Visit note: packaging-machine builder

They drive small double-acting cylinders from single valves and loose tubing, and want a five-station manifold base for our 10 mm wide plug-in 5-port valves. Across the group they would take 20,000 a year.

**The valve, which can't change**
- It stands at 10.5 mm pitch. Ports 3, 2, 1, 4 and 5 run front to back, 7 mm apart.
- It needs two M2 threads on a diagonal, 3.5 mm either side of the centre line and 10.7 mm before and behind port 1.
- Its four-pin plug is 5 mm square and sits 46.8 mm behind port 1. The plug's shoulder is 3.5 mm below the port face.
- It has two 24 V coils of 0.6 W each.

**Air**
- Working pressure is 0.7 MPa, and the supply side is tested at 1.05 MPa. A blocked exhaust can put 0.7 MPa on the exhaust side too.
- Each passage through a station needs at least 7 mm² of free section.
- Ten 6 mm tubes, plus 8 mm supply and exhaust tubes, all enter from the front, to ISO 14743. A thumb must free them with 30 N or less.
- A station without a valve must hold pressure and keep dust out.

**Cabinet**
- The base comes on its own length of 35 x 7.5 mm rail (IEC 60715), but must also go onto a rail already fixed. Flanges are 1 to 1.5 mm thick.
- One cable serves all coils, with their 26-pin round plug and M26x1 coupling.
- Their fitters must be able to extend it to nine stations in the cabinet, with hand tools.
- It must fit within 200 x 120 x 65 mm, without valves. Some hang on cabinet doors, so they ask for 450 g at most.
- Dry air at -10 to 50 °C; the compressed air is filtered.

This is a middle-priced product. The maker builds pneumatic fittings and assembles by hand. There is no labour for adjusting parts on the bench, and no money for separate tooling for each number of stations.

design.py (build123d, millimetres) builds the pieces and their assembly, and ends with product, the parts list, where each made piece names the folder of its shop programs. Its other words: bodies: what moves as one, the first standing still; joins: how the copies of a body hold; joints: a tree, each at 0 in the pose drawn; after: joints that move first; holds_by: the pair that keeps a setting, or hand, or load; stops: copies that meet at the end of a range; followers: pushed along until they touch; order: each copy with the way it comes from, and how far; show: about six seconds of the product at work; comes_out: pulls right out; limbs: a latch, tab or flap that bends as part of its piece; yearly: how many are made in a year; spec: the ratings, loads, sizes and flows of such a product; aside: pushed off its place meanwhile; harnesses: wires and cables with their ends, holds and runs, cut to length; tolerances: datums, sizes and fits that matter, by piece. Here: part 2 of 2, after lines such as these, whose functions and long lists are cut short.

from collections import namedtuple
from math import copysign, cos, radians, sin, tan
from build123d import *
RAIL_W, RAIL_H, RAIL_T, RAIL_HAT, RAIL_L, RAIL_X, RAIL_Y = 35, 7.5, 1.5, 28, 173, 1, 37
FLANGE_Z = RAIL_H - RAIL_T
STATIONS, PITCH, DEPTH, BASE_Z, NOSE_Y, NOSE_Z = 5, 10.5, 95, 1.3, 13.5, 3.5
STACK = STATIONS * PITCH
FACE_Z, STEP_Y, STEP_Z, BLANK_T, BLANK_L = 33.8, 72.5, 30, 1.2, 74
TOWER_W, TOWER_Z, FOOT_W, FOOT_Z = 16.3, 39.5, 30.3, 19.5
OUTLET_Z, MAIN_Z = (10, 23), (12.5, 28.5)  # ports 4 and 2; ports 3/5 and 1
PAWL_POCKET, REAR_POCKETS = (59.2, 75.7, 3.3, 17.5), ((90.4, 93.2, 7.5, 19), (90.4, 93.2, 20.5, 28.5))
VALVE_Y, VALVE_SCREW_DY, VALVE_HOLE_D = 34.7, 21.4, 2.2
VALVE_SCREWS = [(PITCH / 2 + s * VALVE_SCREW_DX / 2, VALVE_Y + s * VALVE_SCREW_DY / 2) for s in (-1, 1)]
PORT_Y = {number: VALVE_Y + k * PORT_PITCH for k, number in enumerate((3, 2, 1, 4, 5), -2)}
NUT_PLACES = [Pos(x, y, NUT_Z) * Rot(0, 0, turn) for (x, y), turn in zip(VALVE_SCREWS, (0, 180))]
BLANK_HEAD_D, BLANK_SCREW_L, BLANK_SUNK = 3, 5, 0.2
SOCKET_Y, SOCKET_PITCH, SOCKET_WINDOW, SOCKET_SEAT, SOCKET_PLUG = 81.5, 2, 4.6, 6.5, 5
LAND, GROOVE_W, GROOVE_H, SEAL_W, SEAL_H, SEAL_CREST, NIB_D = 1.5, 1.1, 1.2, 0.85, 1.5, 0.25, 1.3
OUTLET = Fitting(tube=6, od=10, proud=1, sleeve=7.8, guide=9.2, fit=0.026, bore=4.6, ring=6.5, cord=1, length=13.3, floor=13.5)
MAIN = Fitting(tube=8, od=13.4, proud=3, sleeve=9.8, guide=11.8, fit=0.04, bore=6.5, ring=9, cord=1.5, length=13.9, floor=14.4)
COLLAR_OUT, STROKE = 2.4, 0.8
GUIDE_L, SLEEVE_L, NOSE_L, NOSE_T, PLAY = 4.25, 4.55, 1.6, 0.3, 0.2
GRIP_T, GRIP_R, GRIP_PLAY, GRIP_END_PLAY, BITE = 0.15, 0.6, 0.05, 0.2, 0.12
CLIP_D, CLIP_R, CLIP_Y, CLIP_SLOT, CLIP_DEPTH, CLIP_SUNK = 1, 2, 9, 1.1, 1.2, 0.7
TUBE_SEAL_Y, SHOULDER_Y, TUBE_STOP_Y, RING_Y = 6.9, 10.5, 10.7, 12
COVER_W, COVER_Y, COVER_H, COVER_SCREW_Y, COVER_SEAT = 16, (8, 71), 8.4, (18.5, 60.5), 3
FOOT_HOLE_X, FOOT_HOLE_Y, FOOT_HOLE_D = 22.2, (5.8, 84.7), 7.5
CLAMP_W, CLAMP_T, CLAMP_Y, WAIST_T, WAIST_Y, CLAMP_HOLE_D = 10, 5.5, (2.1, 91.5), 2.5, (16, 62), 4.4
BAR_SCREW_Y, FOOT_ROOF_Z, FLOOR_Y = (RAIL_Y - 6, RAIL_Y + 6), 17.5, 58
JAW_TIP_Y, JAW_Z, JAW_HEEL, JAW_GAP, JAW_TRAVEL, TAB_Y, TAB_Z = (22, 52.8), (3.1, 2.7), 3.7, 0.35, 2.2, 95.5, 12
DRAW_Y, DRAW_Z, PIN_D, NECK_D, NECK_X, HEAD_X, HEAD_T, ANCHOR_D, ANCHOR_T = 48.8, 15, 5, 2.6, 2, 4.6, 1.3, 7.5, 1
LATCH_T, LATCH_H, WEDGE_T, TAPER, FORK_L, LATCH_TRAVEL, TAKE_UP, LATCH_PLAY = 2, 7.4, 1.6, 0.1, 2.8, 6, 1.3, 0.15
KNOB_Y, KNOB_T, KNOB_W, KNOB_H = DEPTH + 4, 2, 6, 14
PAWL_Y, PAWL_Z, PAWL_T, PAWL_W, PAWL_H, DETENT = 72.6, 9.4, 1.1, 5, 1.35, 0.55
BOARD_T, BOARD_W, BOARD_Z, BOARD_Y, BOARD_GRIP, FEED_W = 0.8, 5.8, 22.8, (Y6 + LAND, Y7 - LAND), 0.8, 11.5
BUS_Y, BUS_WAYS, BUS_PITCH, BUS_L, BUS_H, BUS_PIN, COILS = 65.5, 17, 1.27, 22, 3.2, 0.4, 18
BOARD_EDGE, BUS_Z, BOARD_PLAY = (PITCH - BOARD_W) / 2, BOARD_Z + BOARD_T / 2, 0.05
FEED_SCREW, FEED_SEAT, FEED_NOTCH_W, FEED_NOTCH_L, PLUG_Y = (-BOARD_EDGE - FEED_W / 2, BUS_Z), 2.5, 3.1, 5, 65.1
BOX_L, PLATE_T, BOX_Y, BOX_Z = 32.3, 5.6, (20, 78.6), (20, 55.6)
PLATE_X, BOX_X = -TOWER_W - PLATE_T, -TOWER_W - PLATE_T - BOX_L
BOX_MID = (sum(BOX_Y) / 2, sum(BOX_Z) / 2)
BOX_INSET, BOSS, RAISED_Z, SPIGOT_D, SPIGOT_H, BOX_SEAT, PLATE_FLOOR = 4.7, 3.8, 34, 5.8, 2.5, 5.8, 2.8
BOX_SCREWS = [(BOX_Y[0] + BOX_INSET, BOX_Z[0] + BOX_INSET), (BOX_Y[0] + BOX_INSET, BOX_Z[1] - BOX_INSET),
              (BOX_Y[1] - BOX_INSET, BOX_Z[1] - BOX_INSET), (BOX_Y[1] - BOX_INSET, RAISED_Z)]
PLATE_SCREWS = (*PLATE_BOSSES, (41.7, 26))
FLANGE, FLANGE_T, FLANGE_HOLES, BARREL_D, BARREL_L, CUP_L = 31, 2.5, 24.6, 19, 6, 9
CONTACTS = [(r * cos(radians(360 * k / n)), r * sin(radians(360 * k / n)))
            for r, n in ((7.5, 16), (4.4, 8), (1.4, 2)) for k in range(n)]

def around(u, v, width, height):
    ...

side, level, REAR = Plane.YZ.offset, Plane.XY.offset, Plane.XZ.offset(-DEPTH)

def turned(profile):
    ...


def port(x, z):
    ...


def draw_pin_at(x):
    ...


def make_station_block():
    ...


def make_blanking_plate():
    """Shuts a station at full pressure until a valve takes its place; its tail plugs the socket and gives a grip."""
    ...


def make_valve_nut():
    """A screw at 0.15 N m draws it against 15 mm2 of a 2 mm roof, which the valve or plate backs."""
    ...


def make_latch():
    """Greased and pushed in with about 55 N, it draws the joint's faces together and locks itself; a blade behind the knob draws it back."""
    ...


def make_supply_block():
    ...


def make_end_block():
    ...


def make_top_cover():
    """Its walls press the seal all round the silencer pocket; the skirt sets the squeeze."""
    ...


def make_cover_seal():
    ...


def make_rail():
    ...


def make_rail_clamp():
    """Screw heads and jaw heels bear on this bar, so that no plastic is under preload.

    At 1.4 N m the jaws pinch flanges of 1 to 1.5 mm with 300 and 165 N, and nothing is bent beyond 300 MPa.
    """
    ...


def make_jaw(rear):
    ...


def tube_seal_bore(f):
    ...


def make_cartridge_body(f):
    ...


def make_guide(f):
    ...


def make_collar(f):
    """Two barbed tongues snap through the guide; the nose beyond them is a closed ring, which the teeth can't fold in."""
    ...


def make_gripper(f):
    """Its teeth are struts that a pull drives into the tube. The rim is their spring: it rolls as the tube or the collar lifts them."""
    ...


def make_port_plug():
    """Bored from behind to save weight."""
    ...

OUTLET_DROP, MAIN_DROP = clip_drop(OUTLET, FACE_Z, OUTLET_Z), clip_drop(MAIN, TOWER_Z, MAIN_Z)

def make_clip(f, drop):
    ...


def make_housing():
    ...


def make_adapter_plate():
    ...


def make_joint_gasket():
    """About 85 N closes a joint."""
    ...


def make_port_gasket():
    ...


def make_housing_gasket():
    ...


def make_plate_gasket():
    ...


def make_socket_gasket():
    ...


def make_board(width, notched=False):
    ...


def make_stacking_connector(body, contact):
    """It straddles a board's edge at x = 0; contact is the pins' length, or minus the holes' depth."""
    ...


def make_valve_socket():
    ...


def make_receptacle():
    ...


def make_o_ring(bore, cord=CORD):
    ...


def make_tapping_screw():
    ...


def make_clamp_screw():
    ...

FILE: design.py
def make_blanking_screw():
    """The origin lies on top of the head."""
    r, length = BLANK_HEAD_D / 2, BLANK_SCREW_L
    with BuildPart() as screw:
        add(turned([(0, -length), (0.8, -length), (1, 0.2 - length), (1, 0.8 - r), (r, -0.2), (r, 0), (0, 0)]))
        with BuildSketch():
            Rectangle(1.6, 0.4)
            Rectangle(0.4, 1.6)
        extrude(amount=-0.6, mode=Mode.SUBTRACT)
    return screw.part


STATION_X = [k * PITCH for k in range(STATIONS)]
JOINT_X = [*STATION_X, STACK]
TOWER_X, CLAMP_X = (-TOWER_W / 2, STACK + TOWER_W / 2), (-FOOT_HOLE_X, STACK + FOOT_HOLE_X)
CLAMP_SCREWS, CLAMP_DROP = [(x, y) for x in CLAMP_X for y in FOOT_HOLE_Y], 0.7
BLANK_SCREWS = [(left + x, y, FACE_Z + BLANK_T - BLANK_SUNK) for left in STATION_X for x, y in VALVE_SCREWS]
OUTLETS = [(x + PITCH / 2, z) for x in STATION_X for z in OUTLET_Z]
MAINS = [(x, z) for x in TOWER_X for z in MAIN_Z]

if __name__ == "__main__":
    def copies(piece, places):
        return [place * piece for place in places]

    def in_ports(piece, ports, y):
        return [port(x, z) * Pos(0, 0, y) * piece for x, z in ports]

    def at_stations(piece, x=0, y=0, z=0, row=STATION_X):
        return [Pos(left + x, y, z) * piece for left in row]

    screw, header = make_tapping_screw(), Rot(0, 0, 180) * make_stacking_connector(1, 2.6)
    screws_from_left = lambda x, places: [Pos(x, y, z) * Rot(0, -90, 0) * screw for y, z in places]
    assembly = Compound(children=[
        Pos(RAIL_X, RAIL_Y, 0) * make_rail(),  # Rail-1
        make_supply_block(),  # Supply block-1
        Pos(STACK, 0, 0) * make_end_block(),  # End block-1
        *at_stations(make_station_block()),  # Station block
        *at_stations(make_blanking_plate(), z=FACE_Z),  # Blanking plate
        *at_stations(make_port_gasket(), PITCH / 2, VALVE_Y, FACE_Z - GROOVE_H),  # Port gasket
        *copies(make_blanking_screw(), [Pos(*at) for at in BLANK_SCREWS]),  # Blanking screw
        *copies(make_valve_nut(), [Pos(left, 0, 0) * place for left in STATION_X for place in NUT_PLACES]),  # Valve nut
        *at_stations(draw_pin_at(0), row=JOINT_X),  # Draw pin
        *at_stations(make_latch(), row=JOINT_X),  # Latch
        *at_stations(Plane.YZ * make_joint_gasket(), -GROOVE_H, row=JOINT_X),  # Joint gasket
        *at_stations(make_socket_gasket(), PITCH / 2, SOCKET_Y, STEP_Z - GROOVE_H),  # Socket gasket
        *at_stations(make_board(BOARD_W), PITCH - BOARD_EDGE, BUS_Y, BOARD_Z),  # Station board
        Pos(-BOARD_EDGE, BUS_Y, BOARD_Z) * make_board(FEED_W, notched=True),  # Feed board-1
        REAR * Pos(*FEED_SCREW, FEED_SEAT) * Rot(180, 0, 0) * screw,  # Board screw-1
        *at_stations(make_stacking_connector(3.4, -2.9), -BOARD_EDGE, BUS_Y, BUS_Z, JOINT_X),  # Stacking socket
        *at_stations(header, BOARD_EDGE, BUS_Y, BUS_Z),  # Stacking header
        *at_stations(make_valve_socket(), PITCH / 2, SOCKET_Y, BOARD_Z + BOARD_T),  # Valve socket
        *in_ports(make_cartridge_body(OUTLET), OUTLETS, 0),  # Outlet body
        *in_ports(make_guide(OUTLET), OUTLETS, -OUTLET.proud),  # Outlet guide
        *in_ports(Rot(0, 0, 90) * make_collar(OUTLET), OUTLETS, -OUTLET.proud),  # Outlet collar
        *in_ports(make_gripper(OUTLET), OUTLETS, GUIDE_L + GRIP_END_PLAY - OUTLET.proud),  # Outlet gripper
        *in_ports(make_o_ring(tube_seal_bore(OUTLET)), OUTLETS, TUBE_SEAL_Y),  # Outlet tube seal
        *in_ports(make_o_ring(OUTLET.ring, OUTLET.cord), OUTLETS, RING_Y),  # Outlet O-ring
        *at_stations(make_clip(OUTLET, OUTLET_DROP), PITCH / 2, CLIP_Y, FACE_Z - CLIP_SUNK),  # Outlet clip
        *in_ports(make_cartridge_body(MAIN), MAINS[:2], 0),  # Main body
        *in_ports(make_guide(MAIN), MAINS[:2], -MAIN.proud),  # Main guide
        *in_ports(Rot(0, 0, 90) * make_collar(MAIN), MAINS[:2], -MAIN.proud),  # Main collar
        *in_ports(make_gripper(MAIN), MAINS[:2], GUIDE_L + GRIP_END_PLAY - MAIN.proud),  # Main gripper
        *in_ports(make_o_ring(tube_seal_bore(MAIN)), MAINS[:2], TUBE_SEAL_Y),  # Main tube seal
        *in_ports(make_o_ring(MAIN.ring, MAIN.cord), MAINS, RING_Y),  # Main O-ring
        *in_ports(make_port_plug(), MAINS[2:], 0),  # Port plug
        *at_stations(make_clip(MAIN, MAIN_DROP), 0, CLIP_Y, TOWER_Z - CLIP_SUNK, TOWER_X),  # Main clip
        *at_stations(make_top_cover(), z=TOWER_Z, row=TOWER_X),  # Top cover
        *at_stations(make_cover_seal(), z=TOWER_Z, row=TOWER_X),  # Cover seal
        *[Pos(x, y, TOWER_Z + COVER_SEAT) * screw for x in TOWER_X for y in COVER_SCREW_Y],  # Cover screw
        *at_stations(make_rail_clamp(), row=CLAMP_X),  # Rail clamp
        *[Pos(x, y, RAIL_H) * Rot(180, 0, 0) * screw for x in CLAMP_X for y in BAR_SCREW_Y],  # Bar screw
        *at_stations(make_jaw(rear=False), row=CLAMP_X),  # Front jaw
        *at_stations(make_jaw(rear=True), row=CLAMP_X),  # Rear jaw
        *copies(make_clamp_screw(), [Pos(x, y, RAIL_H + CLAMP_T) for x, y in CLAMP_SCREWS]),  # Clamp screw
        Pos(PLATE_X, 0, 0) * make_adapter_plate(),  # Adapter plate-1
        side(-TOWER_W - GROOVE_H) * make_plate_gasket(),  # Plate gasket-1
        *screws_from_left(-TOWER_W - PLATE_FLOOR, PLATE_SCREWS),  # Plate screw
        Pos(PLATE_X, 0, 0) * make_housing(),  # Housing-1
        side(PLATE_X + GROOVE_H - SEAL_H) * make_housing_gasket(),  # Housing gasket-1
        *screws_from_left(PLATE_X - BOX_SEAT, BOX_SCREWS),  # Housing screw
        side(BOX_X) * Pos(*BOX_MID) * make_receptacle(),  # Receptacle-1
        side(BOX_X - 0.55) * Pos(*BOX_MID) * make_o_ring(21, 1.5),  # Receptacle O-ring-1
        *screws_from_left(BOX_X - FLANGE_T, around(*BOX_MID, FLANGE_HOLES, FLANGE_HOLES)),  # Receptacle screw
    ])

# ---- Product

X, Y, Z, LEFT, FRONT, BELOW = [1, 0, 0], [0, 1, 0], [0, 0, 1], [-1, 0, 0], [0, -1, 0], [0, 0, -1]
EACH = range(1, STATIONS + 1)
CARTRIDGES = [("Outlet", n, *at) for n, at in enumerate(OUTLETS, 1)] + [("Main", n, *at) for n, at in enumerate(MAINS[:2], 1)]
BLOCKS = ["Supply block-1", *[f"Station block-{n}" for n in EACH], "End block-1"]
JOINTS = [(n, x, BLOCKS[n - 1], BLOCKS[n], "stack" if n in EACH else "end") for n, x in enumerate(JOINT_X, 1)]
FEET = list(zip((1, 2), CLAMP_X, ("stack", "end")))
JAWS = [f"{end} jaw-{n}" for n in (1, 2) for end in ("Front", "Rear")]
GREY, ORANGE = "#97988e plastic", "#b4532a plastic"
BAR, VOLTS, COIL_AMPS = 7, 24, 0.025  # the controller's outputs switch and fuse the coils
LEADS = [*[("COM", "red", COILS * COIL_AMPS / 2)] * 2,
         *[(f"{coil}{n + 1}", colour, COIL_AMPS) for n in range(COILS // 2) for coil, colour in (("A", "black"), ("B", "white"))]]


def made(names, material, finish, **more):
    return {name: {"folder": name.lower().replace(" ", "_"), "material": material, "finish": finish, **more} for name in names}


def numbered(name, *numbers):
    return [f"{name}-{n}" for n in numbers]


def put(way, travel, *names):
    return {"put": list(names), "from": way, "travel": travel}


def group(name, first, *steps):
    return {"group": name, "steps": [{"put": [first]}, *steps]}


def freed(clamp):
    return {f"loosen {2 * clamp - 1}": 360, f"loosen {2 * clamp}": 360, f"unclamp {clamp}": CLAMP_DROP, f"retract {clamp}": JAW_TRAVEL}


def push_in(kind, f, ports):
    return [[f"{kind} collar-{n}", f"push-in {f.tube}", [x, -f.proud - COLLAR_OUT, z], FRONT] for n, (x, z) in enumerate(ports, 1)]


def passage(fitting, station, valve_port):
    (x, z), mouth = fitting, [(station - 0.5) * PITCH, PORT_Y[valve_port], FACE_Z - 2]
    return {"of": "air", "bar": BAR, "in": [x, CLIP_Y, z], "out": mouth, "bore": 2.4}


def tower_steps(n, ports):
    return [*[put(FRONT, 20, f"@{ports} {k}") for k in (1, 2)], put(Z, 35, f"Main clip-{n}"), put(Z, 10, f"Cover seal-{n}"),
            put(Z, 10, f"Top cover-{n}"), put(Z, 20, *numbered("Cover screw", 2 * n - 1, 2 * n)),
            {"put": [f"Rail clamp-{n}"], "path": [[0, 0, -3.3], [0, DEPTH, 0]]}, put(BELOW, 20, *numbered("Bar screw", 2 * n - 1, 2 * n)),
            put(BELOW, 10, f"Front jaw-{n}"), put(Y, 50, f"Rear jaw-{n}"), put(Z, 40, *numbered("Clamp screw", 2 * n - 1, 2 * n))]


UNSCREWED, PLATE_LIFT = 3600, 30
LAST_JOINT_FREED = {**freed(2), f"unlatch {STATIONS + 1}": LATCH_TRAVEL}

product = {
    "name": "Five-station pneumatic valve manifold base",
    "yearly": 20000,
    "pieces": {
        **made(["Station block", "Supply block", "End block", "Top cover", "Adapter plate", "Housing"], "PBT-GF30", GREY),
        **made(["Blanking plate"], "aluminium A380", "#97988e paint"),
        **made(["Latch"], "aluminium A380", "aluminium"),
        **made(["Port plug"], "aluminium 6061-T6", "#a6a6a9 anodised aluminium"),
        **made(["Valve nut"], "mild steel S235", "zinc steel"),
        **made(["Outlet collar", "Main collar"], "PA6", ORANGE),
        **made(["Outlet body", "Main body", "Outlet guide", "Main guide", "Draw pin"], "aluminium 6061-T6", "nickel"),
        **made(["Outlet gripper", "Main gripper"], "stainless spring steel 301", "stainless steel", flexible=True),
        **made(["Outlet clip", "Main clip"], "stainless steel 304", "stainless steel", flexible=True),
        **made(["Joint gasket", "Port gasket", "Socket gasket", "Housing gasket", "Plate gasket", "Cover seal"], "rubber NBR", "black rubber"),
        **made(["Station board", "Feed board"], "FR4", "green plastic"),
        **made(["Rail clamp", "Front jaw", "Rear jaw"], "aluminium 7075-T6", "#77777a anodised aluminium"),
        "Rail": {"bought": f"DIN rail 35 x 7.5, slotted, {RAIL_L} long", "material": "aluminium 6063-T6",
                 "finish": "#77777a anodised aluminium", "grams": 31},
        **{f"{name} screw": {"bought": "TAPPING 2.9x9.5"} for name in ("Cover", "Plate", "Housing", "Receptacle", "Bar", "Board")},
        "Clamp screw": {"bought": "low head socket screw DIN 7984 M4x10", "finish": "blackened steel", "grams": 1.6,
                        "threads": [{"male": True, "d": 4, "pitch": 0.7, "from": [0, 0, 0], "to": [0, 0, -10]}]},
        "Blanking screw": {"bought": "small head countersunk screw JCIS 10-70 M2x5", "finish": "zinc steel", "grams": 0.12,
                           "threads": [{"male": True, "d": 2, "pitch": 0.4, "from": [0, 0, -1], "to": [0, 0, -BLANK_SCREW_L]}]},
        **{name: {"bought": f"ORING {size}", "material": "rubber NBR"} for name, size in (
            ("Outlet tube seal", "5.5x1"), ("Main tube seal", "7.5x1"), ("Outlet O-ring", "6.5x1"),
            ("Main O-ring", "9x1.5"), ("Receptacle O-ring", "21x1.5"))},
        "Stacking header": {"bought": "pin header 2x17, 1.27 mm pitch, edge mount, 1 A", "finish": "black plastic", "grams": 0.4},
        "Stacking socket": {"bought": "pin socket 2x17, 1.27 mm pitch, edge mount, 1 A", "finish": "black plastic", "grams": 0.6},
        "Valve socket": {"bought": "pin socket 2x2, 2 mm pitch, 2.8 mm high, 1 A", "finish": "black plastic", "grams": 0.1},
        "Receptacle": {"bought": "circular flange receptacle, 26 pins, M26x1 coupling, IP67, 60 V, 2 A",
                       "finish": "#48484c plastic", "grams": 16},
    },
    "bodies": {
        "stack": [],  # in use the rail is screwed to a panel and the stack slides on it
        "rail": ["Rail-1"],
        "end": ["End block-1", "Main clip-2", "Top cover-2", "Cover seal-2", *numbered("Port plug", 1, 2),
                *numbered("Main O-ring", 3, 4), *numbered("Cover screw", 3, 4), "Rail clamp-2", *numbered("Bar screw", 3, 4)],
        **{jaw.lower(): [jaw] for jaw in JAWS},
        **{f"screw {n}": [f"Clamp screw-{n}"] for n in (1, 2, 3, 4)},
        **{f"latch {n}": [f"Latch-{n}"] for n, *_ in JOINTS},
        **{f"plate {n}": [f"Blanking plate-{n}"] for n in EACH},
        **{f"plate screw {n}": [f"Blanking screw-{n}"] for n, _ in enumerate(BLANK_SCREWS, 1)},
        **{f"{kind} collar {n}": [f"{kind} collar-{n}"] for kind, n, x, z in CARTRIDGES},
    },
    "joins": [
        *[[f"{kind} guide-{n}", f"{kind} body-{n}", "press"] for kind, n, x, z in CARTRIDGES],
        # a collar snaps through its guide, and then slides in it
        *[[f"{kind} collar-{n}", f"{kind} guide-{n}", "snap"] for kind, n, x, z in CARTRIDGES],
        *[[name, f"Station block-{n}", "press"] for n in EACH
          for name in (*numbered("Valve nut", 2 * n - 1, 2 * n), f"Port gasket-{n}", f"Socket gasket-{n}")],
        *[[f"Stacking socket-{n + 1}", f"Station block-{n}", "snap"] for n in EACH],
        *[join for n, x, left, *_ in JOINTS for join in ([left, f"Draw pin-{n}", "overmould"], [f"Joint gasket-{n}", left, "press"])],
        *[[name, f"Station board-{n}", "solder"] for n in EACH
          for name in (f"Stacking header-{n}", f"Stacking socket-{n + 1}", f"Valve socket-{n}")],
        *[[f"Outlet clip-{n}", f"Outlet body-{2 * n - 1}", "snap"] for n in EACH],
        ["Main clip-1", "Main body-1", "snap"], ["Main clip-2", "Port plug-1", "snap"], ["Stacking socket-1", "Feed board-1", "solder"],
        ["Plate gasket-1", "Adapter plate-1", "press"], ["Housing gasket-1", "Adapter plate-1", "press"],
    ],
    "joints": [
        *[{"name": f"release {kind} {n}", "type": "slide", "on": "stack", "moves": f"{kind} collar {n}",
           "at": [x, 0, z], "axis": Y, "range": [0, STROKE]} for kind, n, x, z in CARTRIDGES],
        *[{"name": f"unscrew {n}", "type": "screw", "on": "stack", "moves": f"plate screw {n}", "at": at, "axis": Z,
           "pitch": 0.4, "range": [0, UNSCREWED], "comes_out": True} for n, at in enumerate(BLANK_SCREWS, 1)],
        *[{"name": f"uncap {n}", "type": "slide", "on": "stack", "moves": f"plate {n}", "at": [x + PITCH / 2, VALVE_Y, FACE_Z],
           "axis": Z, "range": [0, PLATE_LIFT], "comes_out": True, "after": {f"unscrew {k}": UNSCREWED for k in (2 * n - 1, 2 * n)}}
          for n, x in zip(EACH, STATION_X)],
        *[{"name": f"unlatch {n}", "type": "slide", "on": body, "moves": f"latch {n}", "at": [x + HEAD_X, KNOB_Y, DRAW_Z], "axis": Y,
           "range": [0, LATCH_TRAVEL]} for n, x, left, right, body in JOINTS],
        *[{"name": f"unclamp {n}", "type": "slide", "on": body, "moves": f"front jaw-{n}", "at": [x, FOOT_HOLE_Y[0], FLANGE_Z],
           "axis": BELOW, "range": [0, CLAMP_DROP], "after": {f"loosen {2 * n - 1}": 360}} for n, x, body in FEET],
        *[{"name": f"retract {n}", "type": "slide", "on": body, "moves": f"rear jaw-{n}", "at": [x, TAB_Y, FLANGE_Z],
           "axis": Y, "range": [0, JAW_TRAVEL], "after": {f"loosen {2 * n}": 360}} for n, x, body in FEET],
        *[{"name": f"loosen {n}", "type": "screw", "on": jaw.lower(), "moves": f"screw {n}", "at": [*at, FLANGE_Z],
           "axis": Z, "pitch": 0.7, "range": [0, 3600], "comes_out": True} for n, (jaw, at) in enumerate(zip(JAWS, CLAMP_SCREWS), 1)],
        # every joint of the stack parts like this last one; a freed station, or the whole base, also tilts off the rail
        {"name": "part", "type": "slide", "on": "stack", "moves": "end", "at": [CLAMP_X[1], RAIL_Y, RAIL_H], "axis": X,
         "range": [0, 36], "comes_out": True, "holds_by": ["Front jaw-2", "Rail-1"], "after": LAST_JOINT_FREED},
        {"name": "shift", "type": "slide", "on": "stack", "moves": "rail", "at": [CLAMP_X[0], RAIL_Y, RAIL_H], "axis": LEFT,
         "range": [0, 120], "comes_out": True, "holds_by": ["Front jaw-1", "Rail-1"], "after": {**freed(1), **freed(2)}},
    ],
    # a pawl rides over its latch's detent; it bends 5 degrees only once, as the latch's stop first goes in
    "limbs": [{"name": f"pawl {n}", "of": right, "at": [x, PAWL_POCKET[0], PAWL_Z - PAWL_T / 2], "axis": LEFT, "range": [0, 2.4],
               "box": [[-0.1, PAWL_POCKET[0] + 0.3, PAWL_Z - PAWL_T - 0.1], [PAWL_W + 0.1, PAWL_Y + 2.2, PAWL_Z + PAWL_H + 0.1]]}
              for n, x, left, right, body in JOINTS],
    "followers": [{"joint": f"pawl {n}", "between": [f"pawl {n}", f"Latch-{n}"], "toward": -1} for n, *_ in JOINTS],
    "stops": [
        *[{"joint": f"release {kind} {n}", "at": at, "between": [f"{kind} collar-{n}", f"{kind} guide-{n}"]}
          for kind, n, x, z in CARTRIDGES for at in (0, STROKE)],
        *[{"joint": f"unlatch {n}", "at": at, "between": [f"Latch-{n}", stop]}
          for n, x, left, right, body in JOINTS for at, stop in ((0, right), (LATCH_TRAVEL, f"pawl {n}"))],
    ],
    "harnesses": [{
        "name": "Coil lines", "after": "@end",  # the free ends pass plate and housing, and are soldered to the receptacle outside
        "ends": {"feed": {"board": "Feed board-1", "ref": "J1"},
                 "cups": {"on": "Receptacle-1", "by": "solder", "at": [BOX_X + CUP_L, *BOX_MID], "out": X,
                          "pins": {str(n): [BOX_X + CUP_L, BOX_MID[0] + y, BOX_MID[1] + z]
                                   for n, (y, z) in enumerate(CONTACTS[:len(LEADS)], 1)}}},
        "runs": [["feed", 90, "cups"]],
        "wires": [[net, f"feed.{n}", f"cups.{n}", f"AWG28 {colour}", amps] for n, (net, colour, amps) in enumerate(LEADS, 1)],
    }],
    "spec": {
        "size": [RAIL_L, KNOB_Y + KNOB_T / 2 + MAIN.proud + COLLAR_OUT, BOX_Z[1]], "grams": 446,
        "volts": VOLTS, "watts": 2 * STATIONS * VOLTS * COIL_AMPS, "celsius": [-10, 50],
        "mates": [*push_in("Outlet", OUTLET, OUTLETS), *push_in("Main", MAIN, MAINS[:2]), ["Rail-1", "DIN rail"]],
        "loads": [{"in": f"{block} block-1", "bar": BAR} for block in ("Supply", "Station", "End")],
        "flows": [passage(MAINS[1], STATIONS, 1), passage(OUTLETS[1], 1, 2), passage(MAINS[0], STATIONS, 3),
                  passage(OUTLETS[0], 1, 4), passage(MAINS[0], STATIONS, 5)],
    },
    # plated, an outlet's guide is 0.02 to 0.044 tight: it holds 105 N at least, and stretches the mouth with about 180 MPa at most
    "tolerances": {f"{kind} {name}": {"features": [{"at": [d / 2, 0, 0.5], "size": band}]}
                   for kind, f in (("Outlet", OUTLET), ("Main", MAIN))
                   for name, d, band in (("body", f.guide, [0, 0.012]), ("guide", f.guide + f.fit, [-0.006, 0.006]))},
    "order": [
        *[group(f"{kind} {n}", f"{kind} body-{n}", put(Y, 6, f"{kind} O-ring-{n}"),
                *[put(FRONT, 15, f"{kind} {name}-{n}") for name in ("tube seal", "gripper", "guide", "collar")])
          for kind, n, x, z in CARTRIDGES],
        *[group(f"Plug {n}", f"Port plug-{n}", put(Y, 6, f"Main O-ring-{n + 2}")) for n in (1, 2)],
        group("feed", "Feed board-1", put(X, 5, "Stacking socket-1")),
        *[group(f"board {n}", f"Stacking socket-{n + 1}", put(LEFT, 5, f"Station board-{n}"),
                put(LEFT, 5, f"Stacking header-{n}"), put(Z, 5, f"Valve socket-{n}")) for n in EACH],
        *[group(f"station {n}", f"Station block-{n}", put(X, 10, f"Draw pin-{n + 1}"), put(LEFT, 6, f"Valve nut-{2 * n - 1}"),
                put(X, 6, f"Valve nut-{2 * n}"), put(FRONT, 20, f"@Outlet {2 * n - 1}"), put(FRONT, 20, f"@Outlet {2 * n}"),
                put(Z, 32, f"Outlet clip-{n}"), put(LEFT, 15, f"@board {n}"), put(Z, 5, f"Socket gasket-{n}", f"Port gasket-{n}"),
                put(X, 5, f"Joint gasket-{n + 1}")) for n in EACH],
        group("supply", "Supply block-1", put(X, 10, "Draw pin-1"), put(X, 18, "@feed"), put(Y, 20, "Board screw-1"),
              *tower_steps(1, "Main"), put(X, 5, "Joint gasket-1")),
        group("end", "End block-1", *tower_steps(2, "Plug")),
        group("plate", "Adapter plate-1", put(X, 5, "Plate gasket-1"), put(LEFT, 5, "Housing gasket-1")),
        group("housing", "Housing-1", put(LEFT, 5, "Receptacle O-ring-1"), put(LEFT, 15, "Receptacle-1"),
              put(LEFT, 25, *numbered("Receptacle screw", 1, 2, 3, 4))),
        # the clamp screws stay a turn loose until the latches have drawn the stack shut
        {"put": ["Rail-1"]}, put(LEFT, 95, "@supply"),
        *[step for n, name in enumerate([*[f"@station {n}" for n in EACH], "@end"], 1)
          for step in (put(X, 95, name), {**put(Y, 55, f"Latch-{n}"), "aside": {f"pawl {n}": [0, 0, -PAWL_H]}})],
        put(LEFT, 20, "@plate"), put(LEFT, 20, *numbered("Plate screw", 1, 2, 3)),
        put(LEFT, 20, "@housing"), put(LEFT, 45, *numbered("Housing screw", 1, 2, 3, 4)),
        *[step for n in EACH for step in (put(Z, 20, f"Blanking plate-{n}"), put(Z, 20, *numbered("Blanking screw", 2 * n - 1, 2 * n)))],
    ],
    "show": [
        *[{"move": {f"release {kind} {n}": at for kind, n, x, z in CARTRIDGES}, "seconds": 0.5} for at in (STROKE, 0)],
        {"move": LAST_JOINT_FREED, "seconds": 1}, {"move": {"part": 22}, "seconds": 1.5},
        {"move": {"part": 0}, "seconds": 1.5}, {"move": dict.fromkeys(LAST_JOINT_FREED, 0), "seconds": 1},
    ],
}
